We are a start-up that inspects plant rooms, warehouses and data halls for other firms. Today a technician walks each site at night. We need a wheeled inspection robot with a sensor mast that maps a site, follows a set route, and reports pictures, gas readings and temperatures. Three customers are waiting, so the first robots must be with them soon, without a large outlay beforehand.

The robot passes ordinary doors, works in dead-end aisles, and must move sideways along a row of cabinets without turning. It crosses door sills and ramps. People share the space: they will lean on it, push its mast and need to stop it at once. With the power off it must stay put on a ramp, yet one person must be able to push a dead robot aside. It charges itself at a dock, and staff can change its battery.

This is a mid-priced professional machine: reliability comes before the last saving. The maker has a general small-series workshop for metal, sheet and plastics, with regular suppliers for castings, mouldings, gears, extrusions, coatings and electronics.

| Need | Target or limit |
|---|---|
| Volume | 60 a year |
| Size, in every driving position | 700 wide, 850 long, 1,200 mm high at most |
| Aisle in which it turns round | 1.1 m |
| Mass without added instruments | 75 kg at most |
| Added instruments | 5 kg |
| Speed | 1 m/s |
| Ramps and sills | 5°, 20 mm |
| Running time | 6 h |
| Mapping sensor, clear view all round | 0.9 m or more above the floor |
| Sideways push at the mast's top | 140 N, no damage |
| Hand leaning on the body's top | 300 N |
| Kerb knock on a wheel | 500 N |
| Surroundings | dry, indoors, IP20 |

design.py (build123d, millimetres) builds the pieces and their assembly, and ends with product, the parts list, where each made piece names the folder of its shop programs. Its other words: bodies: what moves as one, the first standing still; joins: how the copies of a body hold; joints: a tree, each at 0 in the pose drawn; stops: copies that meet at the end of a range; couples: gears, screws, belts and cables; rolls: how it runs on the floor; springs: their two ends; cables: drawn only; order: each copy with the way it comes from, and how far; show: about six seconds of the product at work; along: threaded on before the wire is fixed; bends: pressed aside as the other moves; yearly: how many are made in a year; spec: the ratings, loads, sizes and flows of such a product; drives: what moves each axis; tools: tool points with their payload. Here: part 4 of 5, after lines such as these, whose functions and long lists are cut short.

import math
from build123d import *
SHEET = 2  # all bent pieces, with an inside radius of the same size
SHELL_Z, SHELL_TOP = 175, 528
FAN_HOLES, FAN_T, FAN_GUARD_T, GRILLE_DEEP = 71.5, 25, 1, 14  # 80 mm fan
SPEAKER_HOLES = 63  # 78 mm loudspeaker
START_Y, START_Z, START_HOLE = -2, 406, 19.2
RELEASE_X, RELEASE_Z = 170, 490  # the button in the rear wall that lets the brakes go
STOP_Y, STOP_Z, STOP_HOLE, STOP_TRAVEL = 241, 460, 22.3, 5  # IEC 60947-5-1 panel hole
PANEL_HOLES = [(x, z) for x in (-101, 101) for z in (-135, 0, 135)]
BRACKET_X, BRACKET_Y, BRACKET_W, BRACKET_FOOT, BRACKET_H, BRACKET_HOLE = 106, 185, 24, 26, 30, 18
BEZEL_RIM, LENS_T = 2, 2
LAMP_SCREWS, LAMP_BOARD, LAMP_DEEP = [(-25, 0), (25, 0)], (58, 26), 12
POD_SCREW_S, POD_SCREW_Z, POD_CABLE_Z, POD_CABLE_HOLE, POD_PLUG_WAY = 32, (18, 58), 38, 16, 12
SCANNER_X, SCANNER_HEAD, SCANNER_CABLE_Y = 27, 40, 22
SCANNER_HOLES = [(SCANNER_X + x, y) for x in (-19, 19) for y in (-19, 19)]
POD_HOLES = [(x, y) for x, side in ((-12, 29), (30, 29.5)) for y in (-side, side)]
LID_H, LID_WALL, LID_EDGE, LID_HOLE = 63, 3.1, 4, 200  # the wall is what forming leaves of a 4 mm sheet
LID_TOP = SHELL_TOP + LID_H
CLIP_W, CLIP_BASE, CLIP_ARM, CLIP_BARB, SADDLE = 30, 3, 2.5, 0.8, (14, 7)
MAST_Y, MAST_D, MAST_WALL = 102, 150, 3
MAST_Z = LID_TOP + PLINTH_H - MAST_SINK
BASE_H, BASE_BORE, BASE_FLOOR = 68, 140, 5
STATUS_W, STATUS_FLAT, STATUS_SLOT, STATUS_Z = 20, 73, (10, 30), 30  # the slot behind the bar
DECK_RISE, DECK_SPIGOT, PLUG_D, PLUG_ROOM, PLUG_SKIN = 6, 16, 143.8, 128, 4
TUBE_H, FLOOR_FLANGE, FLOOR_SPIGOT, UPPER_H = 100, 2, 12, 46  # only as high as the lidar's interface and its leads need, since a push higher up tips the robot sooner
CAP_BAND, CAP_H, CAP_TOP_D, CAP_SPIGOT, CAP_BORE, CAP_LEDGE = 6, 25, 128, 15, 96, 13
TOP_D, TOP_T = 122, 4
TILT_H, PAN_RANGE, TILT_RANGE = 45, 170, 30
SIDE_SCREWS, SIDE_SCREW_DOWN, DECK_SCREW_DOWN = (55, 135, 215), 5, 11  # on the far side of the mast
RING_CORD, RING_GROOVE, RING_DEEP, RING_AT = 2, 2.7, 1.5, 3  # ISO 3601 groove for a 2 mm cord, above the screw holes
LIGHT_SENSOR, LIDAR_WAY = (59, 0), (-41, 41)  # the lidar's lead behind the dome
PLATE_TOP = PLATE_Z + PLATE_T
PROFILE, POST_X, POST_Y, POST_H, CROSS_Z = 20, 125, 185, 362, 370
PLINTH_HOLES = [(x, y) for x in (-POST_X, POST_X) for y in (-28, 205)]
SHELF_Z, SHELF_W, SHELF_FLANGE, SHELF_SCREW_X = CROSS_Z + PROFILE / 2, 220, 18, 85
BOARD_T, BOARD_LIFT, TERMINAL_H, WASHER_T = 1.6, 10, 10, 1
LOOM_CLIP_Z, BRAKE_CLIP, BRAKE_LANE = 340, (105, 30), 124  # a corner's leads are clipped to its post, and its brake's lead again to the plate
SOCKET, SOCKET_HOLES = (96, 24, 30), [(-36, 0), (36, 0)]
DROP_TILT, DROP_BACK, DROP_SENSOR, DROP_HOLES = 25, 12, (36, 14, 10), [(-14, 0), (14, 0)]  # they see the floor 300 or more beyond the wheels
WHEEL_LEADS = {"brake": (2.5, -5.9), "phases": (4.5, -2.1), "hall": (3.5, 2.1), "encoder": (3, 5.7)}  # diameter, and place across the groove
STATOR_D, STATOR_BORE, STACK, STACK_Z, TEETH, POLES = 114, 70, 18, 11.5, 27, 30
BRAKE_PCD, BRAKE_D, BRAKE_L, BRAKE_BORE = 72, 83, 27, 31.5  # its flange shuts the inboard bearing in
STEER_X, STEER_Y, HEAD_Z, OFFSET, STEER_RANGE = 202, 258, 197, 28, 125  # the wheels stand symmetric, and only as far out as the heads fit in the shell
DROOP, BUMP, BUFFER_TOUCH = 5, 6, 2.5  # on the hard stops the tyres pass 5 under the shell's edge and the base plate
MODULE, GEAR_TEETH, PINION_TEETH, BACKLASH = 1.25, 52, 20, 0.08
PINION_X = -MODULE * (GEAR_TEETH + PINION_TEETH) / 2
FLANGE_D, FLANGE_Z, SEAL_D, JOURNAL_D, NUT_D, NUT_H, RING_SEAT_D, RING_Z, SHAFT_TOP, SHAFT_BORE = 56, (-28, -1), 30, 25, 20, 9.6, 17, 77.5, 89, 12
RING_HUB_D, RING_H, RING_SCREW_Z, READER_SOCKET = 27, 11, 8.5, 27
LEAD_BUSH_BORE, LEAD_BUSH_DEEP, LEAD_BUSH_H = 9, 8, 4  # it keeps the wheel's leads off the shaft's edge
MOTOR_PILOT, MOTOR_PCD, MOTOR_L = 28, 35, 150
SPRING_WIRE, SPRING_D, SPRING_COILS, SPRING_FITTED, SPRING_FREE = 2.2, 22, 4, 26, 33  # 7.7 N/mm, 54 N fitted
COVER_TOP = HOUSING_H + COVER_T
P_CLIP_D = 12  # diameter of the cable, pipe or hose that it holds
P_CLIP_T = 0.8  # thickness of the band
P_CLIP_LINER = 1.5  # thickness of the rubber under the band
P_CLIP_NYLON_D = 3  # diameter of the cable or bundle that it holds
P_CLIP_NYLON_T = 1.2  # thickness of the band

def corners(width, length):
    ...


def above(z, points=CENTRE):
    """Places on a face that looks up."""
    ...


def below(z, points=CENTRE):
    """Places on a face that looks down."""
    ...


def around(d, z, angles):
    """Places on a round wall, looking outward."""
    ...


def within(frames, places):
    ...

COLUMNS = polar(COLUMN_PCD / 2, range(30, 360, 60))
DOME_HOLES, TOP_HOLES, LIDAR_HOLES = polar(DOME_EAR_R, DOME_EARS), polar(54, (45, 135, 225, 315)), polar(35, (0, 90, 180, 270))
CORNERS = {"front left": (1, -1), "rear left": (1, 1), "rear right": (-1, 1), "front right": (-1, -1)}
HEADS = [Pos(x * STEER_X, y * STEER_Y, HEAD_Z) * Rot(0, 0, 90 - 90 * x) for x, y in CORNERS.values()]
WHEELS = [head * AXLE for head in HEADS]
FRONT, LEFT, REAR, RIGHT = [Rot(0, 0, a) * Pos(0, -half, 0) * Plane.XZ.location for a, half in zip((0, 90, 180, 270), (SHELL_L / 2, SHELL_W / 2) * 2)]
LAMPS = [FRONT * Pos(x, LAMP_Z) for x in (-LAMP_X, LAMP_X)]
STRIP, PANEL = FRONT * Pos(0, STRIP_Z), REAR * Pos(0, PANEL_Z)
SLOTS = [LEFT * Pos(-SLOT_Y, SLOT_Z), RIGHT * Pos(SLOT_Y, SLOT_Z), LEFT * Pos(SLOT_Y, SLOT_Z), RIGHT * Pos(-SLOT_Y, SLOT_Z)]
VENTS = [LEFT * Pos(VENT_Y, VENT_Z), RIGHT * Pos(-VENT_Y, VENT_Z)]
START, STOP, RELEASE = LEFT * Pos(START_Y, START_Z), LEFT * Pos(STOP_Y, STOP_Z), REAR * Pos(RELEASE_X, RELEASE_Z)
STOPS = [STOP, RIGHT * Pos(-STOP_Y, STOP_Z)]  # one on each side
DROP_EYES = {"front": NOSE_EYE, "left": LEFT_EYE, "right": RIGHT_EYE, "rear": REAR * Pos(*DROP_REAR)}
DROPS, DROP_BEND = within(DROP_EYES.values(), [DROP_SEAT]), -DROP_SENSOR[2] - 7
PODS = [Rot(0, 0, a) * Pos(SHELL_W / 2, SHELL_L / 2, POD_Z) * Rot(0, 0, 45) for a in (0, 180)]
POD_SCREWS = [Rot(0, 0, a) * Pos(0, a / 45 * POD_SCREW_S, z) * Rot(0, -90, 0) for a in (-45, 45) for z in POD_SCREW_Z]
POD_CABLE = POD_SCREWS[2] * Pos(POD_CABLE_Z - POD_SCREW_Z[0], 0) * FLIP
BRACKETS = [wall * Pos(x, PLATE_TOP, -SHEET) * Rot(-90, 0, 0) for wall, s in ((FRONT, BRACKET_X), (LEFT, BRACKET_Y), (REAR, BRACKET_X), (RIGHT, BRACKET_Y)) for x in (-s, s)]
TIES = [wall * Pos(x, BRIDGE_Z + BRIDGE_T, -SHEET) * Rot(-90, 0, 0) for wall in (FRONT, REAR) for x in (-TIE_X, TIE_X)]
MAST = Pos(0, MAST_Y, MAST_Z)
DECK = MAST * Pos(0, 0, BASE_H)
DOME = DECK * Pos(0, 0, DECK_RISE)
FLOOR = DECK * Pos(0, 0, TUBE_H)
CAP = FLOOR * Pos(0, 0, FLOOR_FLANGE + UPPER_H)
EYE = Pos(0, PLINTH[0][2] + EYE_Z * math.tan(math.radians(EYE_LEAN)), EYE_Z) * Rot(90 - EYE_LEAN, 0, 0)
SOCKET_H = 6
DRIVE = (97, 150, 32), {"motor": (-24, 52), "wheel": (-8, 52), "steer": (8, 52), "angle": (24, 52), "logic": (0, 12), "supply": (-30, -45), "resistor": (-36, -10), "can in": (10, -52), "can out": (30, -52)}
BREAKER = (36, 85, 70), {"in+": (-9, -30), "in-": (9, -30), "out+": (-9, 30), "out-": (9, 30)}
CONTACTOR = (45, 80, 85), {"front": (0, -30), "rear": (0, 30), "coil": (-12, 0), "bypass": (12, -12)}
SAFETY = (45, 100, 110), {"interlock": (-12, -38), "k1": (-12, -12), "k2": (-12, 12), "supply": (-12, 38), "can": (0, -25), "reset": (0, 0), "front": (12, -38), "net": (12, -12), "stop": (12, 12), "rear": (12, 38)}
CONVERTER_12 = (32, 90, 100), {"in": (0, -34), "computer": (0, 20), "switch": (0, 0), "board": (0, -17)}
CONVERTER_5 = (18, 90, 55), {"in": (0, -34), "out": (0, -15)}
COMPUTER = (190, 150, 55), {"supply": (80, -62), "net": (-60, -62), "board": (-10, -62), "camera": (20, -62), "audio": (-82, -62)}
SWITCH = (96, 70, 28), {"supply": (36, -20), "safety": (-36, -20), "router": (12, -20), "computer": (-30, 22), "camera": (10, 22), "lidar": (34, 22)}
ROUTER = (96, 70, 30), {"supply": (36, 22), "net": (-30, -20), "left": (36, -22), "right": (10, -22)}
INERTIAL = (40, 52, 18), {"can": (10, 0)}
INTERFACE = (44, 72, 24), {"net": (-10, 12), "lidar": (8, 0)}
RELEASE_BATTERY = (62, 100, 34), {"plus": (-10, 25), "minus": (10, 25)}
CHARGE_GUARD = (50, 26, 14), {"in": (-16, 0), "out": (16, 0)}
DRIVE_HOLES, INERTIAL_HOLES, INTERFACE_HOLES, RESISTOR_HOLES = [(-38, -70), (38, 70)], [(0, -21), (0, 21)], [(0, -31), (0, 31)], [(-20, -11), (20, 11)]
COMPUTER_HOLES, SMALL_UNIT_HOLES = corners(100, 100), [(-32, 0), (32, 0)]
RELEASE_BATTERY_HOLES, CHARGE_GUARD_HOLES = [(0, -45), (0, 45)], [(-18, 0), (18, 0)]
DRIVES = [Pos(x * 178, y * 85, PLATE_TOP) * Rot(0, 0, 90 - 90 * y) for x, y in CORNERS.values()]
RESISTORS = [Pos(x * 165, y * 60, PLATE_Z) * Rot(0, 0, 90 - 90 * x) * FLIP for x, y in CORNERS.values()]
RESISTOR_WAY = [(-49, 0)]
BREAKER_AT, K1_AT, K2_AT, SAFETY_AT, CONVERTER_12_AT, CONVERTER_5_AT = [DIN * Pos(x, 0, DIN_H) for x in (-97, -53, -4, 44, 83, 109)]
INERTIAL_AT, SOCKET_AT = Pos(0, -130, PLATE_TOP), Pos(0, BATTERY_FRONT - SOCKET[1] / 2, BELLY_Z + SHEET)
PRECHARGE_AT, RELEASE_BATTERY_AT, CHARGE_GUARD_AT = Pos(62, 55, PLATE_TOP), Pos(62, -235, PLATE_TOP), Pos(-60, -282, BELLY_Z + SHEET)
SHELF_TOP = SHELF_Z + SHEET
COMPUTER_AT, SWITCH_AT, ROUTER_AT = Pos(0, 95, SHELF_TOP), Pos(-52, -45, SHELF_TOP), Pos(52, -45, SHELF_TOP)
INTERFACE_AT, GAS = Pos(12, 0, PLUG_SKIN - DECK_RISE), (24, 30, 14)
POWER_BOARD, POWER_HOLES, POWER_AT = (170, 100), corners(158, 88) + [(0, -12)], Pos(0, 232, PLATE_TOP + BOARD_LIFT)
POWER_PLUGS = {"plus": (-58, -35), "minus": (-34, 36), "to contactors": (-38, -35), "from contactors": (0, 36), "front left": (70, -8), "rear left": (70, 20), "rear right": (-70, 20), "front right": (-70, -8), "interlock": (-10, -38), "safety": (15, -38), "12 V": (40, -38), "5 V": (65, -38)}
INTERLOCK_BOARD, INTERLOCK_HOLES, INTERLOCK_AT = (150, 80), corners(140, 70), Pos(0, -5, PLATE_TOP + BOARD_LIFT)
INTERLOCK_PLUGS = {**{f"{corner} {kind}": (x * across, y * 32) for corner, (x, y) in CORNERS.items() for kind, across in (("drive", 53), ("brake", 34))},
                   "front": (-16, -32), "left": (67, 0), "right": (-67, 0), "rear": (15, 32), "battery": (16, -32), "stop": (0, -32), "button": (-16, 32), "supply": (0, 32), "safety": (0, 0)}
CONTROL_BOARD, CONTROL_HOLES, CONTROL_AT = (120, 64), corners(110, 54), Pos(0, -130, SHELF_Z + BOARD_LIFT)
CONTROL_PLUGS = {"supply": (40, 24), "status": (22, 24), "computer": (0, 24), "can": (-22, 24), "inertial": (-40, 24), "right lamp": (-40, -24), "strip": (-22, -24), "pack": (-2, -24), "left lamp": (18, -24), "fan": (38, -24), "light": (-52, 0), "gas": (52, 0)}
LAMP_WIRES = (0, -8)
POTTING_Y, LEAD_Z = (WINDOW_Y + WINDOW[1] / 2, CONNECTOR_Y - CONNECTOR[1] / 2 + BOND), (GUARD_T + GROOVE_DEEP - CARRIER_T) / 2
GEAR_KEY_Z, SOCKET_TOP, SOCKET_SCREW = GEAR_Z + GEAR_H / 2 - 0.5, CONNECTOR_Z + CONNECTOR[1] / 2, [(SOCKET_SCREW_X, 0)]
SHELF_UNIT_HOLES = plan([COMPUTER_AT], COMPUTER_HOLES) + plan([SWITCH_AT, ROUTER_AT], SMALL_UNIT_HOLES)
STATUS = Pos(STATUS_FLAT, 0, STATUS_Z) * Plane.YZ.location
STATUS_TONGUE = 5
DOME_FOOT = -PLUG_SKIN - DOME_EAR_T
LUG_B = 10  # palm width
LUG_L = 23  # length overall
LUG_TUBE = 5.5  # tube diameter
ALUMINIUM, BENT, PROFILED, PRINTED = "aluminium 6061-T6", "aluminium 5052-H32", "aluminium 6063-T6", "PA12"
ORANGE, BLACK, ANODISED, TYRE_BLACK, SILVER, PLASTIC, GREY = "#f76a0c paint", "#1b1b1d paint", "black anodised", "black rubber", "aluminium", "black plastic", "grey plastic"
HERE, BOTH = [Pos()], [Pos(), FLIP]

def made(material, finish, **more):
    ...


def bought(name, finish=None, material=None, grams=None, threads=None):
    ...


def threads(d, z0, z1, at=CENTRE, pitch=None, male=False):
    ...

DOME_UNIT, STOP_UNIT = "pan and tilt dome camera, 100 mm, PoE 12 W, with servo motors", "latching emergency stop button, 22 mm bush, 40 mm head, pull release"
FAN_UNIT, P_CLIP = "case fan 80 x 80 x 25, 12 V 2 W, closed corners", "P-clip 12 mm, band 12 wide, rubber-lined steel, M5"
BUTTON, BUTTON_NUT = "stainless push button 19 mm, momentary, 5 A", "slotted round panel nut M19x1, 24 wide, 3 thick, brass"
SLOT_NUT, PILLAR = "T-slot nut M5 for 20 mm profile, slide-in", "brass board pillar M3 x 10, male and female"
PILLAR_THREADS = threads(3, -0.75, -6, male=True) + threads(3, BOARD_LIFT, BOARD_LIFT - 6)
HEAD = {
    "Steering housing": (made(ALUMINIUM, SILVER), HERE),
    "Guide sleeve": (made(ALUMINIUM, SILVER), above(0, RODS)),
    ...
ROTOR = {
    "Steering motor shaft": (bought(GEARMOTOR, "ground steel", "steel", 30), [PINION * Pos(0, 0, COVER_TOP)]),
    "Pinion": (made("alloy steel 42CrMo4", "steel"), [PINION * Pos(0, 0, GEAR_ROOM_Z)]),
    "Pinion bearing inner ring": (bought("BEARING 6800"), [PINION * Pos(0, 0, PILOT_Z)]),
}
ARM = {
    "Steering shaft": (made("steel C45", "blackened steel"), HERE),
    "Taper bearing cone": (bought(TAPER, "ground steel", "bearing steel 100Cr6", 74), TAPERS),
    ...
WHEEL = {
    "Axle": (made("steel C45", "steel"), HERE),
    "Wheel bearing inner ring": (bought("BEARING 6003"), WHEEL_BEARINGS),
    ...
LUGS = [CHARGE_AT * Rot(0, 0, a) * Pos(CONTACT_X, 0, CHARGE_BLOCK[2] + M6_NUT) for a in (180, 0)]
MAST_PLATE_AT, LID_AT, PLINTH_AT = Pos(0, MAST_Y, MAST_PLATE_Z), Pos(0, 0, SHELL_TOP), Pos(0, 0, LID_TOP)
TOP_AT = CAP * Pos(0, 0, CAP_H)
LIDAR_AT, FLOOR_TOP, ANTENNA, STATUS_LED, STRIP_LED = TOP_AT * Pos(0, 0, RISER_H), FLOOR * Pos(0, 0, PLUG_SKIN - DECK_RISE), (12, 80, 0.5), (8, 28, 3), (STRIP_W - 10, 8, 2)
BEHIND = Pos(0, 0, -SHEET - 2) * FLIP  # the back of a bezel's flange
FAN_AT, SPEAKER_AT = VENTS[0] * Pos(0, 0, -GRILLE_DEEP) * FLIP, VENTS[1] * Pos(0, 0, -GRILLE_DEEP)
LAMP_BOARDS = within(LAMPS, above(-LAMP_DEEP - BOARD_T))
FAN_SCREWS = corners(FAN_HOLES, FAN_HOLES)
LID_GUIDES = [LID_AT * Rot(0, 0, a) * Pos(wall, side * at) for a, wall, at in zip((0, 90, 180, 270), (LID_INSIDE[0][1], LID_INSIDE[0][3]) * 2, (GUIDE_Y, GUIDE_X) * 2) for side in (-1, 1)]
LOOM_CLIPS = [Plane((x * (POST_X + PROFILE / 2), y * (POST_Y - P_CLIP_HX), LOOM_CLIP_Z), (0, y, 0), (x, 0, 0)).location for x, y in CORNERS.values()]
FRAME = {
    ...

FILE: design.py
    "Contactor": (bought("DC contactor 80 A, 24 V coil, mirror contact, clips on a DIN rail", GREY, "PA6 V0", 330), [K1_AT, K2_AT]),
    "Precharge resistor": (bought("aluminium-housed power resistor 10 ohm 50 W", "gold", "aluminium", 35), [PRECHARGE_AT]),
    "Precharge screw": (bought("ISO4762 M3x8"), within([PRECHARGE_AT], above(2, RESISTOR_HOLES))),
    "Safety controller": (bought("safety controller 24 V 4 W, PL d, 16 inputs, four 2 A outputs, CANopen Safety, clips on a DIN rail", "yellow plastic", "PC V0", 260), [SAFETY_AT]),
    "Converter 12 V": (bought("DC-DC converter 24 V to 12 V 120 W, clips on a DIN rail", SILVER, "aluminium", 400), [CONVERTER_12_AT]),
    "Converter 5 V": (bought("DC-DC converter 24 V to 5 V 15 W, clips on a DIN rail", GREY, "PC V0", 70), [CONVERTER_5_AT]),
    "Power board": (made("FR4", "green plastic"), [POWER_AT]),
    "Power board standoff": (bought(PILLAR, "brass", "brass", 2.2, PILLAR_THREADS), within([POWER_AT], above(-BOARD_LIFT, POWER_HOLES))),
    "Power board screw": (bought("ISO4762 M3x6"), within([POWER_AT], above(BOARD_T, POWER_HOLES))),
    "Interlock board": (made("FR4", "green plastic"), [INTERLOCK_AT]),
    "Interlock board standoff": (bought(PILLAR, "brass", "brass", 2.2, PILLAR_THREADS), within([INTERLOCK_AT], above(-BOARD_LIFT, INTERLOCK_HOLES))),
    "Interlock board screw": (bought("ISO4762 M3x6"), within([INTERLOCK_AT], above(BOARD_T, INTERLOCK_HOLES))),
    "Release battery": (bought("LiFePO4 buffer battery 25.6 V 0.6 Ah with charger, protection, thermistor and 3 A fuse", GREY, "cells in an ABS case", 230), [RELEASE_BATTERY_AT]),
    "Release battery screw": (bought("ISO4762 M4x10"), within([RELEASE_BATTERY_AT], above(3, RELEASE_BATTERY_HOLES))),
    "Inertial unit": (bought("inertial measurement unit 12 V 0.5 W, CAN", "red paint", "aluminium", 45), [INERTIAL_AT]),
    "Inertial unit screw": (bought("ISO4762 M3x8"), within([INERTIAL_AT], above(3, INERTIAL_HOLES))),
    "Controller board": (made("FR4", "green plastic"), [CONTROL_AT]),
    "Controller standoff": (bought("STANDOFF M3x10"), within([CONTROL_AT], above(-BOARD_LIFT, CONTROL_HOLES))),
    "Controller screw": (bought("ISO4762 M3x6"), within([CONTROL_AT], above(BOARD_T, CONTROL_HOLES))),
    "Computer": (bought("fanless industrial computer 12 V 45 W", "dark grey paint", "aluminium", 1600, threads(4, 0, 8, COMPUTER_HOLES)), [COMPUTER_AT]),
    "Network switch": (bought("PoE network switch, 5 ports, 12 V 4 W", "blue paint", "steel", 220, threads(4, 0, 8, SMALL_UNIT_HOLES)), [SWITCH_AT]),
    "Router": (bought("wireless router 5 V 6 W", SILVER, "aluminium", 160, threads(4, 0, 8, SMALL_UNIT_HOLES)), [ROUTER_AT]),
    "Shelf unit screw": (bought("ISO7380 M4x8"), below(SHELF_Z, SHELF_UNIT_HOLES)),

    "Shell": (made(BENT, ORANGE), above(SHELL_Z)),
    "Shell bracket": (made(BENT, ORANGE), BRACKETS + TIES),
    "Bracket screw": (bought("ISO4762 M5x10"), within(BRACKETS + TIES, above(SHEET, [(0, BRACKET_HOLE)]))),
    "Service panel": (made(BENT, ORANGE), [PANEL]),
    "Panel nut": (bought("CLINCH M4"), within([PANEL], below(-SHEET, PANEL_HOLES))),
    "Panel screw": (bought("ISO7380 M4x8"), within([PANEL], above(SHEET, PANEL_HOLES))),
    "Lamp bezel": (made(PRINTED, PLASTIC), LAMPS),
    "Lamp lens": (made("acrylic", "white plastic"), within(LAMPS, above(-LENS_T))),
    "Lamp board": (made("FR4", "white plastic"), LAMP_BOARDS),
    "Lamp screw": (bought("TAPPING 2.9x9.5"), within(LAMP_BOARDS, below(0, LAMP_SCREWS))),
    "Strip bezel": (made(PRINTED, PLASTIC), [STRIP]),
    "Strip lens": (made("acrylic", "white plastic"), [STRIP * Pos(0, 0, -LENS_T)]),
    "Light strip": (bought("LED strip, white, 12 V 1.5 W, self-adhesive", "white plastic", "FR4", 5), [STRIP * BEHIND]),
    "Slot insert": (made(PRINTED, PLASTIC), SLOTS),
    "Antenna": (bought("self-adhesive strip antenna 2.4 and 5 GHz", PLASTIC, "FR4", 2), within(SLOTS[:2], [BEHIND])),
    "Grille": (made(PRINTED, "white plastic"), VENTS),
    "Filter mat": (made("foam", "black foam"), [VENTS[0] * Pos(0, 0, -GRILLE_DEEP)]),
    "Fan": (bought(FAN_UNIT, PLASTIC, "PBT-GF30", 60), [FAN_AT]),
    "Fan rotor": (bought(FAN_UNIT, PLASTIC, "PBT-GF30", 25), [FAN_AT]),
    "Fan guard": (bought("finger guard for an 80 mm fan, stamped steel", "nickel", "mild steel", 12), within([FAN_AT], above(FAN_T))),
    "Fan screw": (bought("TAPPING 3.5x35"), within([FAN_AT], above(FAN_T + FAN_GUARD_T, FAN_SCREWS))),
    "Speaker": (bought("speech loudspeaker 8 ohm 10 W, square 78 mm frame, holes 63 apart", "zinc steel", "steel and ferrite", 178), [SPEAKER_AT]),
    "Speaker screw": (bought("TAPPING 3.5x9.5"), within([SPEAKER_AT], below(-2, corners(SPEAKER_HOLES, SPEAKER_HOLES)))),
    "Stop button body": (bought(STOP_UNIT, "#f5a00a plastic", "PA6", 22, threads(22, 0, -14, pitch=1.5, male=True)), STOPS),
    "Stop button head": (bought(STOP_UNIT, "#d8141c plastic", "PA6", 18), STOPS),
    "Stop button nut": (bought("slotted round panel nut M22x1.5, 28 wide, 3.5 thick, brass", "nickel", "brass", 7.5, threads(22, 0, 3.5, pitch=1.5)), within(STOPS, below(-SHEET))),
    "Stop contacts": (bought("clip-on contact block, 4 NC, positive opening, 6 A", PLASTIC, "PA6 V0", 34), STOPS),
    "Start button": (bought(BUTTON, "stainless steel", "stainless steel 304", 22, threads(19, 0, -16, pitch=1, male=True)), [START]),
    "Start button nut": (bought(BUTTON_NUT, "nickel", "brass", 4, threads(19, 0, 3, pitch=1)), within([START], below(-SHEET))),
    "Release button": (bought("stainless push button 19 mm, momentary, 2 NO, 5 A at 24 V DC", "stainless steel", "stainless steel 304", 22, threads(19, 0, -16, pitch=1, male=True)), [RELEASE]),
    "Release button nut": (bought(BUTTON_NUT, "nickel", "brass", 4, threads(19, 0, 3, pitch=1)), within([RELEASE], below(-SHEET))),
    "Pod grommet": ({**bought("rubber grommet for a 16 mm hole, 16 x 12, 2 mm panel", TYRE_BLACK, "rubber", 1.4), "flexible": True}, within(PODS, [POD_CABLE])),
    "Pod": (made(PRINTED, ORANGE), PODS),
    "Pod insert": (bought("INSERT M4x6"), within(PODS, POD_SCREWS)),
    "Pod screw": (bought("ISO7380 M4x8"), within(within(PODS, POD_SCREWS), above(SHEET))),
    "Scanner plate": (made(BENT, ANODISED), PODS),
    "Scanner": (bought("2D laser scanner 270 degrees with switched field outputs, 50 x 50 x 70, 24 V 3 W", PLASTIC, "PC", 130, threads(3, SHEET, SHEET + 6, SCANNER_HOLES)), PODS),
    "Scanner screw": (bought("ISO7380 M3x6", "blackened steel"), within(PODS, below(0, SCANNER_HOLES))),
    "Scanner plate screw": (bought("TAPPING 2.9x9.5", "blackened steel"), within(PODS, below(0, POD_HOLES))),

    "Lid": (made("ABS", PLASTIC), [LID_AT]),
    "Lid guide": (made(PRINTED, PLASTIC), LID_GUIDES),
    "Plinth": (made(PRINTED, BLACK), [PLINTH_AT]),
    "Plinth insert": (bought("INSERT M4x6"), below(LID_TOP, PLINTH_HOLES)),
    "Lid clip": (made(PRINTED, PLASTIC), above(LID_TOP - LID_WALL, PLINTH_HOLES)),
    "Lid screw": (bought("ISO7380 M4x12"), below(LID_TOP - LID_WALL - CLIP_BASE, PLINTH_HOLES)),
    "Front camera": (bought("USB camera module with microphone, 5 V 1 W", "dark grey plastic", "ABS", 18), [PLINTH_AT * EYE]),
    "Mast base": (made(ALUMINIUM, ANODISED), [MAST]),
    "Mast screw": (bought("ISO4762 M5x16"), within([MAST], above(BASE_FLOOR, COLUMNS))),
    "Status lens": (made("PETG", "#f7800c plastic"), [MAST]),
    "Status lamp": (bought("LED module, amber, 12 V 0.7 W, self-adhesive", "white plastic", "FR4", 2), within([MAST * STATUS], below(-STATUS_TONGUE))),
    "Camera deck": (made(ALUMINIUM, ANODISED), [DECK]),
    "Deck O-ring": (bought("ORING 135x2"), [DECK * Pos(0, 0, -RING_AT - RING_GROOVE / 2)]),
    "Deck screw": (bought("ISO10642 M3x10", "blackened steel"), within([DECK], around(MAST_D, -DECK_SCREW_DOWN, SIDE_SCREWS))),
    "Dome base": (bought(DOME_UNIT, "#d9dadc plastic", "aluminium", 190), [DOME]),
    "Dome cover": (bought(DOME_UNIT, "#d9dadc plastic", "PC", 55), [DOME]),
    "Dome yoke": (bought(DOME_UNIT, PLASTIC, "PA6-GF30", 60), [DOME]),
    "Dome camera": (bought(DOME_UNIT, PLASTIC, "aluminium", 75), [DOME * Pos(0, 0, TILT_H)]),
    "Dome screw": (bought("ISO4762 M3x6"), within([DOME], below(DOME_FOOT, DOME_HOLES))),
    "Light sensor": (bought("ambient light sensor 3.3 V", PLASTIC, "PC", 2), within([DOME], above(0, [LIGHT_SENSOR]))),
    "Grommet": (bought("split grommet for a 16 mm hole in a 4 mm wall, bore 5.5", TYRE_BLACK, "rubber EPDM", 1.6), within([FLOOR_TOP], above(0, [LIDAR_WAY]))),
    "Clear tube": (made("PC", "clear"), [DECK]),
    "Housing floor": (made(ALUMINIUM, ANODISED), [FLOOR]),
    "Lidar interface": (bought("lidar and sensor interface box, PoE, 12 V out", GREY, "ABS", 70), [FLOOR * INTERFACE_AT]),
    "Interface screw": (bought("ISO4762 M3x6"), within([FLOOR * INTERFACE_AT], above(3, INTERFACE_HOLES))),
    "Gas sensor": (bought("gas, temperature and humidity sensor 5 V 0.4 W, self-adhesive", "white plastic", "ABS", 14), within([FAN_AT], above(FAN_T + FAN_GUARD_T))),
    "Upper housing": (made(ALUMINIUM, ANODISED), [FLOOR * Pos(0, 0, FLOOR_FLANGE)]),
    "Upper housing screw": (bought("ISO10642 M3x8", "blackened steel"), within([FLOOR], around(MAST_D, FLOOR_FLANGE + SIDE_SCREW_DOWN, SIDE_SCREWS))),
    "Cap ring": (made(ALUMINIUM, ORANGE), [CAP]),
    "Cap ring screw": (bought("ISO10642 M3x10", "blackened steel"), within([CAP], around(MAST_D, -SIDE_SCREW_DOWN, SIDE_SCREWS))),
    "Top plate": (made(ALUMINIUM, ANODISED), [TOP_AT * Pos(0, 0, -TOP_T)]),
    "Top plate screw": (bought("ISO4762 M4x12", "blackened steel"), within([CAP], below(CAP_LEDGE, TOP_HOLES))),
    "Lidar riser": (made(ALUMINIUM, SILVER), [TOP_AT]),
    "Lidar": (bought("3D lidar, 32 channels, 360 degrees, 12 V 10 W", BLACK, "aluminium and PC", 450, threads(4, 0, 8, LIDAR_HOLES)), [LIDAR_AT]),
    "Lidar screw": (bought("ISO4762 M4x25"), within([TOP_AT], below(-TOP_T, LIDAR_HOLES))),
}

LINKS = {"head": (HEADS, HEAD), "pinion": (HEADS, ROTOR), "arm": (HEADS, ARM), "wheel": (WHEELS, WHEEL)}
TABLES = [(HERE, FRAME), *LINKS.values()]
AT = {name: within(frames, places) for frames, table in TABLES for name, (_, places) in table.items()}
PIECES = {name: entry if "bought" in entry else {"folder": name.lower().replace(" ", "_"), **entry} for _, table in TABLES for name, (entry, _) in table.items()}


def copies(name, *shares):
    """A piece's copies; a share (k, n) keeps the k-th of n equal parts of them."""
    names = [f"{name}-{n + 1}" for n in range(len(AT[name]))]
    for k, n in shares:
        names = names[k * len(names) // n:(k + 1) * len(names) // n]
    return names


def numbers(vector):
    return [round(v, 3) + 0 for v in vector]


def point(place, x=0, y=0, z=0):
    return (place * Pos(x, y, z)).position


def heading(place, local=(0, 0, 1)):
    return numbers(point(place, *local) - place.position)


def joined(how, *pairs):
    """Joins each copy of the first piece to the copy of the second that carries it."""
    return [[copy, copies(b)[n * len(AT[b]) // len(AT[a])], how] for a, b in pairs for n, copy in enumerate(copies(a))]


# Cables

def lead(d, finish, *runs):
    """A cable along runs of (body, corners), with every corner rounded to four diameters."""
    stations = [(body, Vector(corner)) for body, points in runs for corner in points]
    ways = [(b - a).normalized() for (_, a), (_, b) in zip(stations, stations[1:])]
    through = [(*stations[0], ways[0])]
    for (body, corner), before, after in zip(stations[1:], ways, ways[1:]):
        reach = 4 * d * math.tan(math.radians(before.get_angle(after)) / 2)
        through += [(body, corner - before * reach, before), (body, corner + after * reach, after)] if reach > 0.01 else [(body, corner, after)]
    through.append((*stations[-1], ways[-1]))
    return {"d": d, "finish": f"{finish} rubber", "through": [[body, numbers(at), numbers(way)] for body, at, way in through]}


def wire(d, finish, *points):
    return lead(d, finish, ("frame", points))


def socket(place, unit, name):
    return point(place, *unit[1][name], unit[0][2] + SOCKET_H)


def power(name):
    return point(POWER_AT, *POWER_PLUGS[name], BOARD_T + TERMINAL_H)


def control(name):
    return point(CONTROL_AT, *CONTROL_PLUGS[name], BOARD_T)


def interlock(name):
    return point(INTERLOCK_AT, *INTERLOCK_PLUGS[name], BOARD_T)


def down(z, end):
    """The last two corners of a cable that comes down on its socket from this height."""
    return [(end.X, end.Y, z), end]


def arch(start, z, end, *via):
    return [start, (start.X, start.Y, z), *[(x, y, z) for x, y in via], *down(z, end)]


def climb(start, low, way, high, end):
    """From under the shelf, past its edge, to a socket on it."""
    return [start, (start.X, start.Y, low), (*way, low), (*way, high), *down(high, end)]

def wheel_cables(k, corner):
    """From motor, brake and read head up the carrier's groove to the plug."""
    wheel, across = WHEELS[k], {name: x for name, (_, x) in WHEEL_LEADS.items()}
    starts = {"brake": ("black", [(-4, BRAKE_D / 2 + 1.5, -12), (across["brake"], 48.5, -12)], 56), "encoder": ("green", [(35.5, 40.8, -9), (31, 46, -9), (11, 46.5, -8.5)], 56),
              "phases": ("orange", [(across["phases"], 44, STACK_Z - 4 - BOARD_T)], 53), "hall": ("grey", [(across["hall"], 44, STACK_Z - 4 - BOARD_T)], 53)}
    return [lead(WHEEL_LEADS[name][0], finish, (f"{corner} arm", [point(wheel, *at) for at in [*start, (across[name], y, LEAD_Z), (across[name], POTTING_Y[1], LEAD_Z)]])) for name, (finish, start, y) in starts.items()]


# A corner's leads: diameter, colour, the height of the arch that takes up the head's travel, and the place in the loom clip
LOOM = {"motor": (4.5, "orange", 425, (3, 0.9)), "wheel": (3.5, "green", 425, (-3.3, -0.3)), "brake": (2.5, "black", 419, (-2.2, 3)), "steer": (5, "orange", 455, (0, -3.3)), "angle": (3, "green", 410, (1, 4.3))}
TWISTING = {"motor": (1.6, -1.1), "wheel": (-1.2, 2), "brake": (-2.2, -1.2)}  # the wheel's leads, and their places in the steering shaft


def loom(k, corner):
    """From the head over the bridge, well above the springs, and down through the clip on the post."""
    head, (x, y), cables = HEADS[k], CORNERS[corner], []
    centre, floor = point(LOOM_CLIPS[k], z=P_CLIP_D / 2 + P_CLIP_LINER + P_CLIP_T), PLATE_TOP + P_CLIP_NYLON_D / 2 + P_CLIP_NYLON_T
    starts = {"steer": point(head, PINION_X, 0, COVER_TOP + MOTOR_L), "angle": point(head, READER_SOCKET, 0, COVER_TOP + 10),
              **{name: point(head, z=SHAFT_TOP + LEAD_BUSH_H) + (x * u, y * v, 0) for name, (u, v) in TWISTING.items()}}
    for name, (d, finish, high, (u, v)) in LOOM.items():
        start, clip = starts[name], centre + (x * u, y * v, 0)
        if name == "brake":
            tail = [(clip.X, clip.Y, floor), (x * BRAKE_LANE, y * (POST_Y - PROFILE), floor), (x * BRAKE_LANE, y * BRAKE_CLIP[1], floor), *arch(Vector(x * 88, y * BRAKE_CLIP[1], floor), 230, interlock(f"{corner} brake"))]
        else:
            tail = [clip - (0, 0, 45), *down(245, socket(DRIVES[k], DRIVE, name))]
        foot = [(f"{corner} arm", [(start.X, start.Y, HEAD_Z + SOCKET_TOP)])] * (name in TWISTING)
        cables.append(lead(d, finish, *foot, (f"{corner} head", [start]), ("frame", [*arch(start, high, clip)[1:], *tail])))
    return cables


def corner_cables(k, corner):
    drive, way, (high, *via) = DRIVES[k], point(RESISTORS[k], *RESISTOR_WAY[0], 8), SUPPLY_WAYS[corner]
    return loom(k, corner) + [wire(6, "red", *arch(power(corner), high, socket(drive, DRIVE, "supply"), *via)), wire(4, "yellow", *arch(interlock(f"{corner} drive"), 250, socket(drive, DRIVE, "logic"))),
                              wire(3, "white", point(RESISTORS[k], -25, 0, 8), *arch(way, 238, socket(drive, DRIVE, "resistor")))]


def drop_cable(sensor, name, z):
    return wire(2.5, "black", point(sensor, z=-DROP_SENSOR[2]), *arch(point(sensor, z=DROP_BEND), z, interlock(name)))


def scanner_cable(pod, name, side, *via):
    """Up the corner, over the end of the bridge, and under its waist."""
    inside, end = point(pod, -SCANNER_CABLE_Y - 13, SCANNER_CABLE_Y, POD_CABLE_Z), socket(SAFETY_AT, SAFETY, name)
    return wire(3, "black", point(pod, SCANNER_X - 25, SCANNER_CABLE_Y, POD_CABLE_Z), *arch(inside, 392, Vector(side * 90, side * 290, 345)), *via, *down(345, end))


def mast_drop(x, y, z, end):
    """Down through the mast's foot to a socket on the shelf."""
    return [(x, MAST_Y + y, MAST_Z + STATUS_Z), (x, MAST_Y + y, z), *down(z, end)]


def lamp_cable(board, name):
    return wire(2.5, "black", point(board, *LAMP_WIRES), point(board, *LAMP_WIRES, -25), *down(420, control(name)))


def antenna_cable(slot, name, side):
    return wire(2, "black", point(slot, 0, 34, -4.5), *arch(point(slot, 0, 34, -20), 500, socket(ROUTER_AT, ROUTER, name), (side * 70, -235)))


def pack(x):
    return point(SOCKET_AT, x, 0, SOCKET[2])


FRONT_LEFT, REAR_LEFT, REAR_RIGHT, FRONT_RIGHT = DRIVES
LIDAR_DOWN = [point(FLOOR_TOP, *LIDAR_WAY, 54), point(MAST, *LIDAR_WAY, STATUS_Z)]
SUPPLY_WAYS = {"front left": [308], "rear left": [316], "rear right": [322, (-98, 168)], "front right": [330]}  # over the mounting rail's units
CABLES = [cable for k, corner in enumerate(CORNERS) for cable in wheel_cables(k, corner) + corner_cables(k, corner)] + [
    # Battery, charging and the switched supply
    wire(6, "red", *arch(pack(-10), 305, socket(BREAKER_AT, BREAKER, "in+"))),
    wire(6, "black", *arch(pack(10), 315, socket(BREAKER_AT, BREAKER, "in-"))),
    *[wire(4, finish, point(lug, LUG_L - LUG_B / 2, 0, LUG_TUBE / 2), *arch(point(lug, 52, 0, LUG_TUBE / 2), 160, end)) for finish, lug, end in zip(("red", "black"), LUGS, (socket(CHARGE_GUARD_AT, CHARGE_GUARD, "in"), pack(39)))],
    wire(4, "red", *arch(socket(CHARGE_GUARD_AT, CHARGE_GUARD, "out"), 160, pack(-39))),
    wire(6, "red", *arch(socket(BREAKER_AT, BREAKER, "out+"), 292, power("plus"))),
    wire(6, "red", *arch(power("to contactors"), 322, socket(K1_AT, CONTACTOR, "front"))),
    wire(6, "red", *arch(socket(K1_AT, CONTACTOR, "rear"), 308, socket(K2_AT, CONTACTOR, "rear"))),
    wire(6, "red", *arch(socket(K2_AT, CONTACTOR, "front"), 318, power("from contactors"))),
    wire(6, "black", *arch(socket(BREAKER_AT, BREAKER, "out-"), 302, power("minus"))),
    wire(3, "white", point(PRECHARGE_AT, -25, 0, 8), *arch(point(PRECHARGE_AT, -48, 0, 8), 298, socket(K2_AT, CONTACTOR, "bypass"))),
    # Logic supply, the stop circuit and the brakes' release
    wire(3, "red", *arch(power("safety"), 322, socket(SAFETY_AT, SAFETY, "supply"))),
    wire(4, "red", *arch(power("12 V"), 336, socket(CONVERTER_12_AT, CONVERTER_12, "in"), (68, 160))),
    wire(3, "red", *arch(power("5 V"), 296, socket(CONVERTER_5_AT, CONVERTER_5, "in"), (98, 160))),
    wire(4, "red", *arch(power("interlock"), 335, interlock("supply"))),
    wire(3, "blue", *arch(socket(SAFETY_AT, SAFETY, "k1"), 328, socket(K1_AT, CONTACTOR, "coil"))),
    wire(3, "blue", *arch(socket(SAFETY_AT, SAFETY, "k2"), 324, socket(K2_AT, CONTACTOR, "coil"))),
    wire(5, "yellow", *arch(socket(SAFETY_AT, SAFETY, "interlock"), 330, interlock("safety"))),
    wire(4, "yellow", point(STOP, 0, -8, -47), point(STOP, 0, -8, -65), (180, 148, STOP_Z - 8), (180, 148, 345), *down(345, socket(SAFETY_AT, SAFETY, "stop"))),
    wire(4, "yellow", point(STOP, 0, 8, -47), point(STOP, 0, 8, -65), (180, -37, STOP_Z + 8), (180, -37, 352), *down(352, interlock("stop"))),
    wire(6, "yellow", point(STOPS[0], 9, 11, -47), point(STOPS[1], -9, 11, -47)),
    wire(2.5, "black", point(START, z=-30), point(START, z=-95), (150, START_Y, 342), (70, 122, 342), *down(342, socket(SAFETY_AT, SAFETY, "reset"))),
    wire(3, "red", *arch(socket(RELEASE_BATTERY_AT, RELEASE_BATTERY, "plus"), 250, interlock("battery") - (2, 0, 0))),
    wire(2, "black", *arch(socket(RELEASE_BATTERY_AT, RELEASE_BATTERY, "minus"), 243, interlock("battery") + (2.5, 0, 0))),
    wire(4, "black", point(RELEASE, z=-30), (-RELEASE_X, 100, RELEASE_Z), (-RELEASE_X, 100, 342), *down(342, interlock("button"))),
    *[drop_cable(sensor, name, z) for sensor, name, z in zip(DROPS, DROP_EYES, (235, 230, 230, 348))],
    scanner_cable(PODS[0], "rear", 1), scanner_cable(PODS[1], "front", -1, (45, -60, 345)),
    wire(4, "red", *climb(socket(CONVERTER_12_AT, CONVERTER_12, "computer"), 330, (122, 125), 466, socket(COMPUTER_AT, COMPUTER, "supply"))),
    wire(3, "red", *climb(socket(CONVERTER_12_AT, CONVERTER_12, "switch"), 330, (122, -20), 445, socket(SWITCH_AT, SWITCH, "supply"))),
    wire(3, "red", *climb(socket(CONVERTER_12_AT, CONVERTER_12, "board"), 338, (118, -90), 425, control("supply"))),
    wire(3, "red", *climb(socket(CONVERTER_5_AT, CONVERTER_5, "out"), 300, (128, 10), 435, socket(ROUTER_AT, ROUTER, "supply"))),
    # Network and CAN
    wire(4, "blue", *climb(socket(SAFETY_AT, SAFETY, "net"), 357, (-122, -40), 438, socket(SWITCH_AT, SWITCH, "safety"))),
    wire(4, "blue", *arch(socket(SWITCH_AT, SWITCH, "computer"), 462, socket(COMPUTER_AT, COMPUTER, "net"))),
    wire(4, "blue", *arch(socket(SWITCH_AT, SWITCH, "router"), 455, socket(ROUTER_AT, ROUTER, "net"))),
    wire(3, "grey", *arch(socket(COMPUTER_AT, COMPUTER, "board"), 462, control("computer"))),
    wire(3, "violet", *climb(socket(FRONT_RIGHT, DRIVE, "can in"), 275, (-122, -100), 420, control("can"))),
    wire(2.5, "violet", *climb(socket(INERTIAL_AT, INERTIAL, "can"), 335, (-122, -112), 408, control("inertial"))),
    wire(3, "violet", *arch(pack(0), 420, control("pack"))),
    wire(3, "violet", *arch(socket(FRONT_RIGHT, DRIVE, "can out"), 240, socket(REAR_RIGHT, DRIVE, "can in"))),
    wire(3, "violet", *arch(socket(REAR_RIGHT, DRIVE, "can out"), 276, socket(REAR_LEFT, DRIVE, "can in"), (0, 11))),
    wire(3, "violet", *arch(socket(REAR_LEFT, DRIVE, "can out"), 240, socket(FRONT_LEFT, DRIVE, "can in"))),
    wire(3, "violet", *arch(socket(FRONT_LEFT, DRIVE, "can out"), 322, socket(SAFETY_AT, SAFETY, "can"), (44, 60))),
    antenna_cable(SLOTS[0], "left", 1), antenna_cable(SLOTS[1], "right", -1),
    # Mast
    wire(4, "blue", point(DOME, 0, 0, DOME_FOOT - SOCKET_H), *mast_drop(0, 0, 490, socket(SWITCH_AT, SWITCH, "camera"))),
    wire(5.5, "black", socket(FLOOR * INTERFACE_AT, INTERFACE, "net"), point(FLOOR * INTERFACE_AT, *INTERFACE[1]["net"], 54), *LIDAR_DOWN, *mast_drop(-8, 8, 500, socket(SWITCH_AT, SWITCH, "lidar"))),
    wire(4, "black", point(LIDAR_AT, 0, 0, -2 - SOCKET_H), point(CAP, 0, 0, 15), *down(882, socket(FLOOR * INTERFACE_AT, INTERFACE, "lidar"))),
    wire(2, "black", point(DOME, *LIGHT_SENSOR, -PLUG_SKIN - 2), point(MAST, *LIGHT_SENSOR, 40), point(MAST, 8, 8, 40), *mast_drop(8, 8, 480, control("light"))[1:]),
    wire(2.5, "black", point(MAST * STATUS, 0, 0, -STATUS_TONGUE - STATUS_LED[2]), *mast_drop(10, 0, 510, control("status"))),
    # The front camera's lead hangs in a loop, so that the lid rises far enough to unplug it
    wire(3, "grey", point(PLINTH_AT * EYE, 0, 0, -17), point(PLINTH_AT * EYE, 0, 0, -35), (0, 12, LID_TOP + 20), (0, 12, 545), (20, -110, 545), (20, -110, 518), *down(518, socket(COMPUTER_AT, COMPUTER, "camera"))),
    # On the shell
    lamp_cable(LAMP_BOARDS[0], "right lamp"), lamp_cable(LAMP_BOARDS[1], "left lamp"),
    wire(2.5, "black", point(STRIP, -22, 0, -6), *arch(point(STRIP, -22, 0, -20), 420, control("strip"))),
    wire(2.5, "black", point(FAN_AT, -28, 38, FAN_T), point(FAN_AT, -28, 38, 70), *down(415, control("fan"))),
    wire(2.5, "black", point(FAN_AT, 0, 0, FAN_T + FAN_GUARD_T + GAS[2]), point(FAN_AT, 0, 0, 70), *down(425, control("gas"))),
    wire(2.5, "black", point(SPEAKER_AT, 0, 0, -36), point(SPEAKER_AT, 0, 0, -60), *down(465, socket(COMPUTER_AT, COMPUTER, "audio"))),
]


# Assembly

def put(name, *shares, way=(0, 0, 1), travel=60, along=()):
    """Brings a piece's copies in along an axis of their own; those that come the same way share a step."""
    steps = {}
    for n, copy in enumerate(copies(name, *shares)):
        place = AT[name][int(copy.rsplit("-", 1)[1]) - 1]
        steps.setdefault(tuple(heading(place, way)), []).extend([copy] + [copies(other, *shares)[n] for other in along])
    return [{"put": names, "from": list(side), "travel": travel} for side, names in steps.items()]


def under(name, *shares, **more):
    return put(name, *shares, way=(0, 0, -1), **more)


def group(name, steps, side, travel):
    return [{"group": name, "steps": steps}, {"put": [f"@{name}"], "from": list(side), "travel": travel}]


def fit(share, *names):
    return [step for name in names for step in put(name, share)]


TOP, BOTTOM, SIDEWAYS, ALL = (0, 0, 1), (0, 0, -1), (1, 0, 0), (0, 1)


def head_steps(k, corner):
    own = (k, 4)
    shaft = put("Steering shaft", own) + under("Neck collar", own)
    cover = put("Steering cover", own) + put("Steering motor", own, along=["Steering motor shaft"]) + put("Motor screw", own) + under("Pinion", own)
    # The bearing lies with its inner ring on the anvil. Once the pinion's compound has cured, a forked ram between pinion and cover presses the shaft in, so that no force passes the balls or the gearbox
    drive = put("Pinion bearing inner ring", own, along=["Pinion bearing outer ring"]) + group(f"{corner} cover", cover, TOP, 20)
    steps = (put("Steering housing", own) + put("Guide sleeve", own, travel=90) + put("Guide bush", own) + put("Taper bearing cup", own, along=["Taper bearing cone"]) + under("Shaft seal", own)
             + group(f"{corner} shaft", shaft, BOTTOM, 120) + [{"put": copies("Gear key", own), "path": [heading(HEADS[k], (4, 0, 0)), [0, 0, 50]]}]
             + group(f"{corner} gear", fit(own, "Steering gear", "Stop pin"), TOP, 50) + fit(own, "Lock nut", "Cover dowel")
             + group(f"{corner} steering drive", drive, TOP, 110) + fit(own, "Cover screw", "Steering encoder ring", "Encoder ring screw", "Steering encoder reader", "Steering reader screw")
             + fit(own, "Lead bush", "Stop sleeve", "Bump stop") + under("Wheel socket", own) + put("Wheel socket screw", own))
    return group(f"{corner} head", steps, TOP, 230)


def wheel_steps(k, corner):
    own, first, second = (k, 4), (0, 2), (1, 2)
    outboard, inboard = heading(WHEELS[k]), heading(WHEELS[k], BOTTOM)
    steps = (put("Carrier", own) + group(f"{corner} stator", put("Stator hub", own) + put("Stator stack", own, along=["Stator windings", "Hall board"]), outboard, 50) + put("Hub screw", own)
             + under("Wheel bearing outer ring", own, first, along=["Wheel bearing inner ring"]) + group(f"{corner} axle", fit(own, "Axle", "Brake key"), inboard, 70) + fit(own, "Bearing spacer", "Wave washer")
             + put("Wheel bearing outer ring", own, second, along=["Wheel bearing inner ring"]) + put("Shim", own) + put("Brake", own, along=["Brake rotor"])
             + fit(own, "Brake screw", "Wheel encoder reader", "Wheel reader screw") + under("Wheel plug", own) + [{"put": copies("Lead potting", own), "in_place": "poured"}] + under("Cable guard", own) + fit(own, "Scraper", "Scraper screw")
             + [{"put": [key], "path": [heading(WHEELS[k], (4, 0, 0)), heading(WHEELS[k], (0, 0, way))]} for key, way in zip(copies("Drum key", own), (30, -30))])
    for half, side, ring, name in ((first, outboard, "Magnet ring", "outer"), (second, inboard, "Wheel encoder ring", "inner")):
        steps += group(f"{corner} {name} drum", put("Drum", own, half) + under(ring, own) + put("Tyre", own, half), side, 50)
        steps += group(f"{corner} {name} cap", put("Hub cap", own, half) + under("Trim ring", own, half), side, 20) + put("Cap screw", own, half)
    return group(f"{corner} wheel", steps, outboard, 150) + put("Neck screw", own) + put("Corner guard", own, way=SIDEWAYS) + put("Corner guard screw", own)


def drop_steps(name):
    own = (list(DROP_EYES).index(name), 4)
    steps = fit(own, "Drop sensor mount", "Drop sensor window") + under("Drop sensor", own) + put("Drop sensor screw", own)
    return group(f"{name} drop sensor", steps, heading(DROP_EYES[name], BOTTOM), 15)


def box_steps(k, name):
    return group(f"{name} box", put("Side box", (k, 2)) + drop_steps(name), BOTTOM, 60)


def pod_steps(k):
    own = (k, 2)
    scanner = group(f"scanner {k + 1}", fit(own, "Scanner plate", "Scanner", "Scanner screw"), BOTTOM, 60)
    return group(f"pod {k + 1}", fit(own, "Pod", "Pod insert") + scanner + put("Scanner plate screw", own), heading(PODS[k], SIDEWAYS), 50) + put("Pod screw", own)


def bezel_steps(k):
    own = (k, 2)
    return group(f"lamp {k + 1}", fit(own, "Lamp bezel", "Lamp lens") + under("Lamp board", own) + put("Lamp screw", own), heading(FRONT, BOTTOM), 20)


def rail_steps(rail, nut, k, side):
    nuts = copies(nut)[k::2] if rail == "Cross rail" else copies(nut, (k, 2))
    ends = [{"put": [copy], "from": heading(AT[rail][k], (0, 0, way)), "travel": 400} for copy, way in zip(nuts, (-1, 1))]
    ends += [{"put": copies("Bearer nut", (k, 2)), "from": [0, -1, 0], "travel": 100}] * (rail == "Long rail")
    return group(f"{rail.lower()} {k + 1}", put(rail, (k, 2)) + ends, side, 40)


CHARGER = group("charge block", put("Charge block") + under("Charge contact") + put("Contact nut"), BOTTOM, 30) + fit(ALL, "Ring terminal", "Terminal nut")
TUNNEL = put("Battery tunnel") + CHARGER + fit(ALL, "Charge block screw", "Battery socket", "Socket screw", "Charge guard", "Charge guard screw", "Battery key", "Battery key screw") + drop_steps("front")
BELLY = fit(ALL, "Braking resistor", "Resistor screw") + group("tunnel", TUNNEL, BOTTOM, 60) + box_steps(0, "left") + box_steps(1, "right") + put("Belly screw")
ELECTRICS = (fit(ALL, "Servo drive", "Drive screw", "Precharge resistor", "Precharge screw", "Mounting rail", "Mounting rail screw", "Main breaker", "Contactor", "Safety controller", "Converter 12 V", "Converter 5 V",
                 "Power board standoff", "Power board", "Power board screw", "Interlock board standoff", "Interlock board", "Interlock board screw", "Release battery", "Release battery screw",
                 "Inertial unit", "Inertial unit screw", "Brake lead clip", "Brake clip washer", "Brake clip screw")
             + [{"put": copies("Loom clip nut"), "from": list(TOP), "travel": 220}] + put("Loom clip", along=["Loom clip liner"], travel=15) + put("Loom clip washer", travel=15) + put("Loom clip screw", travel=15)
             + rail_steps("Cross rail", "Shelf nut", 0, TOP) + rail_steps("Cross rail", "Shelf nut", 1, TOP) + put("Cross rail screw")
             + group("shelf", put("Shelf") + under("Controller standoff") + fit(ALL, "Controller board", "Controller screw", "Computer", "Network switch", "Router", "Shelf unit screw"), TOP, 200) + fit(ALL, "Shelf washer", "Shelf screw")
             + rail_steps("Long rail", "Mast plate nut", 0, TOP) + rail_steps("Long rail", "Mast plate nut", 1, TOP) + put("Long rail screw")
             + group("mast foot", fit(ALL, "Mast plate", "Mast column", "Column screw"), TOP, 40) + fit(ALL, "Mast plate washer", "Mast plate screw", "Lid bearer", "Bearer washer", "Bearer screw"))
SHELL = (put("Shell") + put("Shell bracket", way=(0, 1, 0)) + put("Panel nut") + bezel_steps(0) + bezel_steps(1)
         + group("strip", fit(ALL, "Strip bezel", "Strip lens", "Light strip"), heading(FRONT, BOTTOM), 20) + under("Slot insert") + put("Antenna") + under("Grille") + under("Filter mat")
         + put("Fan", along=["Fan rotor"]) + fit(ALL, "Fan guard", "Fan screw", "Gas sensor") + under("Speaker") + put("Speaker screw") + put("Stop button body", along=["Stop button head"]) + put("Stop button nut") + under("Stop contacts")
         + fit(ALL, "Start button", "Start button nut", "Release button", "Release button nut") + drop_steps("rear") + put("Pod grommet", travel=15) + pod_steps(0) + pod_steps(1))
ROOF = group("plinth", put("Plinth") + put("Plinth insert") + under("Front camera", travel=20), TOP, 20)
CAMERA = (put("Camera deck") + under("Deck O-ring") + fit(ALL, "Light sensor", "Clear tube") + group("housing floor", fit(ALL, "Housing floor", "Grommet", "Lidar interface", "Interface screw"), TOP, 20)
          + under("Dome base", along=["Dome cover", "Dome yoke", "Dome camera"], travel=120) + put("Dome screw") + put("Upper housing", travel=80) + put("Upper housing screw"))
ORDER = (fit(ALL, "Base plate", "Battery grommet", "Plate grommet", "Guide rod", "Rod foot screw", "Post", "Post screw") + BELLY + put("Droop pad", travel=200)
         + [step for k, corner in enumerate(CORNERS) for step in head_steps(k, corner)] + put("Spring") + put("Bridge stay", way=(0, 1, 0), travel=200) + put("Stay foot screw") + put("Bridge", travel=80) + fit(ALL, "Rod top screw", "Stay top screw")
         + [step for k, corner in enumerate(CORNERS) for step in wheel_steps(k, corner)] + ELECTRICS + group("shell", SHELL, TOP, 520) + put("Bracket screw", travel=360)
         + group("mast base", put("Mast base") + put("Status lens", way=SIDEWAYS) + put("Status lamp"), TOP, 20) + put("Mast screw") + group("camera", CAMERA, TOP, 30) + put("Deck screw")
         + group("cap", fit(ALL, "Cap ring", "Top plate", "Top plate screw", "Lidar riser", "Lidar", "Lidar screw"), TOP, 30) + put("Cap ring screw")
         + group("lid", put("Lid") + under("Lid guide") + ROOF + under("Lid clip") + put("Lid screw"), TOP, 590)
         + put("Battery", way=(0, 1, 0), travel=520) + [{"group": "hatch", "steps": fit(ALL, "Hatch", "Hatch pad")}, {"put": ["@hatch"], "path": [[0, 0, -3], [0, 60, 0]]}]
         + fit(ALL, "Hatch screw", "Service panel", "Panel screw"))

JOINS = (joined("press", ("Taper bearing cup", "Steering housing"), ("Shaft seal", "Steering housing"), ("Guide bush", "Guide sleeve"), ("Cover dowel", "Steering housing"),
                ("Pinion bearing inner ring", "Steering motor shaft"), ("Stop pin", "Steering gear"),
                ("Wheel bearing inner ring", "Axle"), ("Trim ring", "Hub cap"), ("Droop pad", "Guide rod"), ("Bump stop", "Stop sleeve"), ("Panel nut", "Shell"),
                ("Controller standoff", "Shelf"), ("Pod insert", "Pod"), ("Plinth insert", "Plinth"))
         + joined("glue", ("Guide sleeve", "Steering housing"), ("Pinion", "Steering motor shaft"), ("Brake rotor", "Axle"), ("Neck collar", "Steering shaft"), ("Wheel plug", "Carrier"), ("Lead potting", "Carrier"), ("Cable guard", "Carrier"),
                  ("Stop sleeve", "Guide sleeve"), ("Lead bush", "Steering shaft"), ("Stator stack", "Stator hub"), ("Hall board", "Stator windings"), ("Magnet ring", "Drum"), ("Tyre", "Drum"), ("Hatch pad", "Hatch"),
                  ("Lamp bezel", "Shell"), ("Lamp lens", "Lamp bezel"), ("Strip bezel", "Shell"), ("Strip lens", "Strip bezel"), ("Light strip", "Strip bezel"), ("Slot insert", "Shell"), ("Grille", "Shell"),
                  ("Drop sensor window", "Drop sensor mount"), ("Lid guide", "Lid"), ("Front camera", "Plinth"), ("Status lens", "Mast base"), ("Status lamp", "Status lens"), ("Clear tube", "Camera deck"),
                  ("Housing floor", "Clear tube"), ("Gas sensor", "Fan guard"), ("Light sensor", "Camera deck"))
         + [[*pair, "glue"] for pair in zip(copies("Drop sensor mount"), copies("Battery tunnel") + copies("Side box") + copies("Shell"))]
         + [[*pair, "glue"] for pair in zip(copies("Wheel bearing outer ring")[::2], copies("Stator hub"))]
         + [[ring, copies("Drum", (k, 4))[1], "glue"] for k, ring in enumerate(copies("Wheel encoder ring"))] + [[*pair, "glue"] for pair in zip(copies("Antenna"), copies("Slot insert"))]
         + joined("weld", ("Shell bracket", "Shell"))
         + joined("snap", ("Lid clip", "Long rail"), ("Stop contacts", "Stop button body"), *[(unit, "Mounting rail") for unit in ("Main breaker", "Contactor", "Safety controller", "Converter 12 V", "Converter 5 V")]))


# Motion

def joint(name, kind, on, moves, place, axis, **more):
    return {"name": name, "type": kind, "on": on, "moves": moves, "at": numbers(place.position), "axis": list(axis), **more}


def corner_joints(k, corner):
    return [joint(f"{corner} suspension", "slide", "frame", f"{corner} head", HEADS[k], TOP, range=[-DROOP, BUMP]),
            joint(f"{corner} steering", "hinge", f"{corner} head", f"{corner} arm", HEADS[k], TOP, range=[-STEER_RANGE, STEER_RANGE]),
            joint(f"{corner} pinion", "hinge", f"{corner} head", f"{corner} pinion", AT["Pinion"][k], TOP),
            joint(f"{corner} wheel", "hinge", f"{corner} arm", f"{corner} wheel", WHEELS[k], SIDEWAYS)]


def pair(k, a, b):
    return [copies(a, (k, 4))[0], copies(b, (k, 4))[0]]


def bridge_over(k):
    return copies("Bridge")[HEADS[k].position.Y > 0]


def each(kind, values):
    return {f"{corner} {kind}": value for corner, value in zip(CORNERS, values)}


NUMBERED = list(enumerate(CORNERS))
SPOT_TURN = round(math.degrees(math.atan2(STEER_Y, STEER_X)))

product = {
    "name": "Wheeled inspection robot with sensor mast",
    "yearly": 60,
    "pieces": PIECES,
    "bodies": {"frame": ["Base plate-1"], **{f"{corner} {link}": [copy for name in table for copy in copies(name, (k, 4))] for k, corner in NUMBERED for link, (_, table) in LINKS.items()},
               "yoke": ["Dome yoke-1"], "camera": ["Dome camera-1"], "stop button": ["Stop button head-1"], "right stop button": ["Stop button head-2"]},
    # The fan's rotor turns and the push buttons move inside their bought units; they are listed with the frame
    "joins": JOINS,
    "joints": [entry for k, corner in NUMBERED for entry in corner_joints(k, corner)] + [
        joint("pan", "hinge", "frame", "yoke", DOME, TOP, range=[-PAN_RANGE, PAN_RANGE]),
        joint("tilt", "hinge", "yoke", "camera", AT["Dome camera"][0], SIDEWAYS, range=[-TILT_RANGE, TILT_RANGE]),
        joint("stop", "slide", "frame", "stop button", STOP, heading(STOP, BOTTOM), range=[0, STOP_TRAVEL], holds_by=["Stop button head-1", "Stop button body-1"]),
        joint("right stop", "slide", "frame", "right stop button", STOPS[1], heading(STOPS[1], BOTTOM), range=[0, STOP_TRAVEL], holds_by=["Stop button head-2", "Stop button body-2"])],
    "stops": [{"joint": f"{corner} {kind}", "at": at, "between": pair(k, a, b)} for k, corner in NUMBERED for kind, at, a, b in (
        ("suspension", -DROOP, "Steering housing", "Droop pad"), ("steering", -STEER_RANGE, "Stop pin", "Steering cover"), ("steering", STEER_RANGE, "Stop pin", "Steering cover"))]
    + [{"joint": f"{corner} suspension", "at": BUMP, "between": [copies("Stop sleeve", (k, 4))[0], bridge_over(k)]} for k, corner in NUMBERED]
    + [{"joint": "stop", "at": STOP_TRAVEL, "between": ["Stop button head-1", "Stop button body-1"]}, {"joint": "right stop", "at": STOP_TRAVEL, "between": ["Stop button head-2", "Stop button body-2"]}],
    "bends": [[copy, bridge_over(k)] for k, _ in NUMBERED for copy in copies("Bump stop", (k, 4))],
    "couples": [{"follows": f"{corner} pinion", "drive": f"{corner} steering", "ratio": -GEAR_TEETH / PINION_TEETH, "between": pair(k, "Pinion", "Steering gear")} for k, corner in NUMBERED],
    "springs": [{"copy": copy, "from": [f"{list(CORNERS)[n // 2]} head", numbers(place.position)], "to": ["frame", numbers(point(place, z=SPRING_FITTED))]} for n, (copy, place) in enumerate(zip(copies("Spring"), AT["Spring"]))],
    # The frame rests on the springs as drawn. A corner has 15.4 N/mm and 38 N to its bump stops: the payload takes 12 N, speeding up on a slope 23 N, and a brake stop's 63 N lean on them.
    # They add 450 N/mm: a 20 mm step takes 5.2 of travel at 0.7 m/s, and at 1 m/s ends on the stop sleeves at 6, with under 4.5 kN; both must be worked out again for the 73 kg robot. The guide bushes' friction, 13 to 27 N a corner, damps it.
    "rolls": {"along": [0, -1, 0], "wheels": [[f"{corner} wheel", *copies("Tyre", (k, 4))] for k, corner in NUMBERED]},
    "drives": [drive for k, corner in NUMBERED for drive in (
        {"joint": f"{corner} steering", "by": pair(k, "Steering motor", "Steering motor shaft"), "rated": 10, "peak": 20, "speed": 180},
        {"joint": f"{corner} wheel", "by": pair(k, "Stator stack", "Magnet ring"), "rated": 5, "peak": 12, "speed": 700, "brake": True})] + [
        {"joint": "pan", "by": ["Dome base-1", "Dome yoke-1"], "rated": 0.15, "peak": 0.3, "speed": 60},
        {"joint": "tilt", "by": ["Dome yoke-1", "Dome camera-1"], "rated": 0.08, "peak": 0.15, "speed": 60}],
    "tools": [{"on": "Shelf-1", "at": [0, 0, SHELF_TOP], "payload_kg": 5}],
    # Pack, 25.6 V, 80 A fuse: blind-mate socket, 10 mm2 leads, 63 A breaker. Its button, behind the hatch's finger hole, switches the robot on and off; it reports its charge by CAN.
    #   The charge contacts reach the pack's charge port, 15 A, through the charge guard, whose diode keeps them dead until the dock feeds them.
    # Drive rail, 25.6 V, 60 A peak: breaker, power board, out through the contactors K1 and K2 in series and back, then one 20 A fuse and one red 2 x 2.5 mm2 lead for each servo drive.
    #   The precharge resistor lies across K2: K1 closes first, on 2.6 A, and K2 follows 0.4 s later, when the rail's 6000 uF are full.
    #   Each drive runs its corner: hub motor (orange, 4.5; 3 x 1 mm2 for 4 A rated, 10 A peak), Hall board, thermistor and wheel encoder (green, 3.5), steering motor with its own encoder (orange, 5),
    #   steering encoder (green, 3) and braking resistor (white, 3).
    #   The wheel's two leads and the brake's run unbroken from the wheel socket up the steering shaft, and twist over the 400 from there to the loom clip: 125 degrees each way, where their 360 a metre allow 144.
    #   Their crimped contacts pass the shaft and its bush, and are then clicked into their plugs.
    # Logic rail, 25.6 V, 10 A, not switched by the contactors: breaker, power board, fused leads to the interlock board (5 A), the safety controller (2 A) and both converters (7.5 A, 2 A).
    #   The interlock board gives each drive its logic supply and both STO channels and takes its brake output (yellow, 4), and links the drop sensors to the safety controller.
    #   It feeds the brakes (black, 2.5) through two force-guided relays in series, one on each STO channel; an economiser opens each brake with the full voltage and holds it at 10 V and 2 W.
    #   While the release button is held, the release battery, which the logic rail keeps charged, closes both relays and opens the brakes, with or without the pack: 0.4 A, for over an hour.
    #   Each of that button's two contacts lies in series with a contact of the stop button (yellow, 4) and closes one relay, so that a stop shuts the brakes whatever the release does.
    #   The safety controller reads the stop button's other two contacts, both channels of the release and the relays' break contacts; a live channel stops the robot, and a welded relay bars the reset.
    #   A stop takes away STO, both contactors (blue) and the brakes' feed, until the start button is pressed and let go as a monitored reset.
    #   Each of the right stop button's four contacts lies in series with its fellow in the left one, over one lead (yellow, 6; 8 x 0.25 mm2), so that either button does the same.
    #   The safety controller feeds and reads both scanners and picks their fields, and the drop sensors that count, by the wheel speeds and steering angles on CAN. These stop the robot with the contactors shut, so that it can back away.
    #   Scanners and drop sensors are obstacle sensors without a safety rating; PL d is claimed for the stop button only.
    # 12 V rail, 10 A: computer (4 A; front camera and speaker on its ports), network switch (3 A; dome camera and lidar interface by PoE, with the lidar), controller board (1 A).
    #   The controller board switches lamps, light strip, status lamp and fan, reads the light sensor, feeds and reads the gas sensor while the fan turns, and runs CAN (violet) to pack, inertial unit, the four drives and the safety controller.
    # 5 V rail, 3 A: router, with two antennas. The computer reaches the controller board by a USB to 3.3 V serial lead.
    # Each lead is one cable with all its cores; its locking plug and strain relief, or its stud's rubber boot, are drawn as part of the socket
    # A corner's five leads share a braided sleeve in their clip, and the fixed leads are tied in looms; sleeves and ties are left out
    "cables": CABLES,
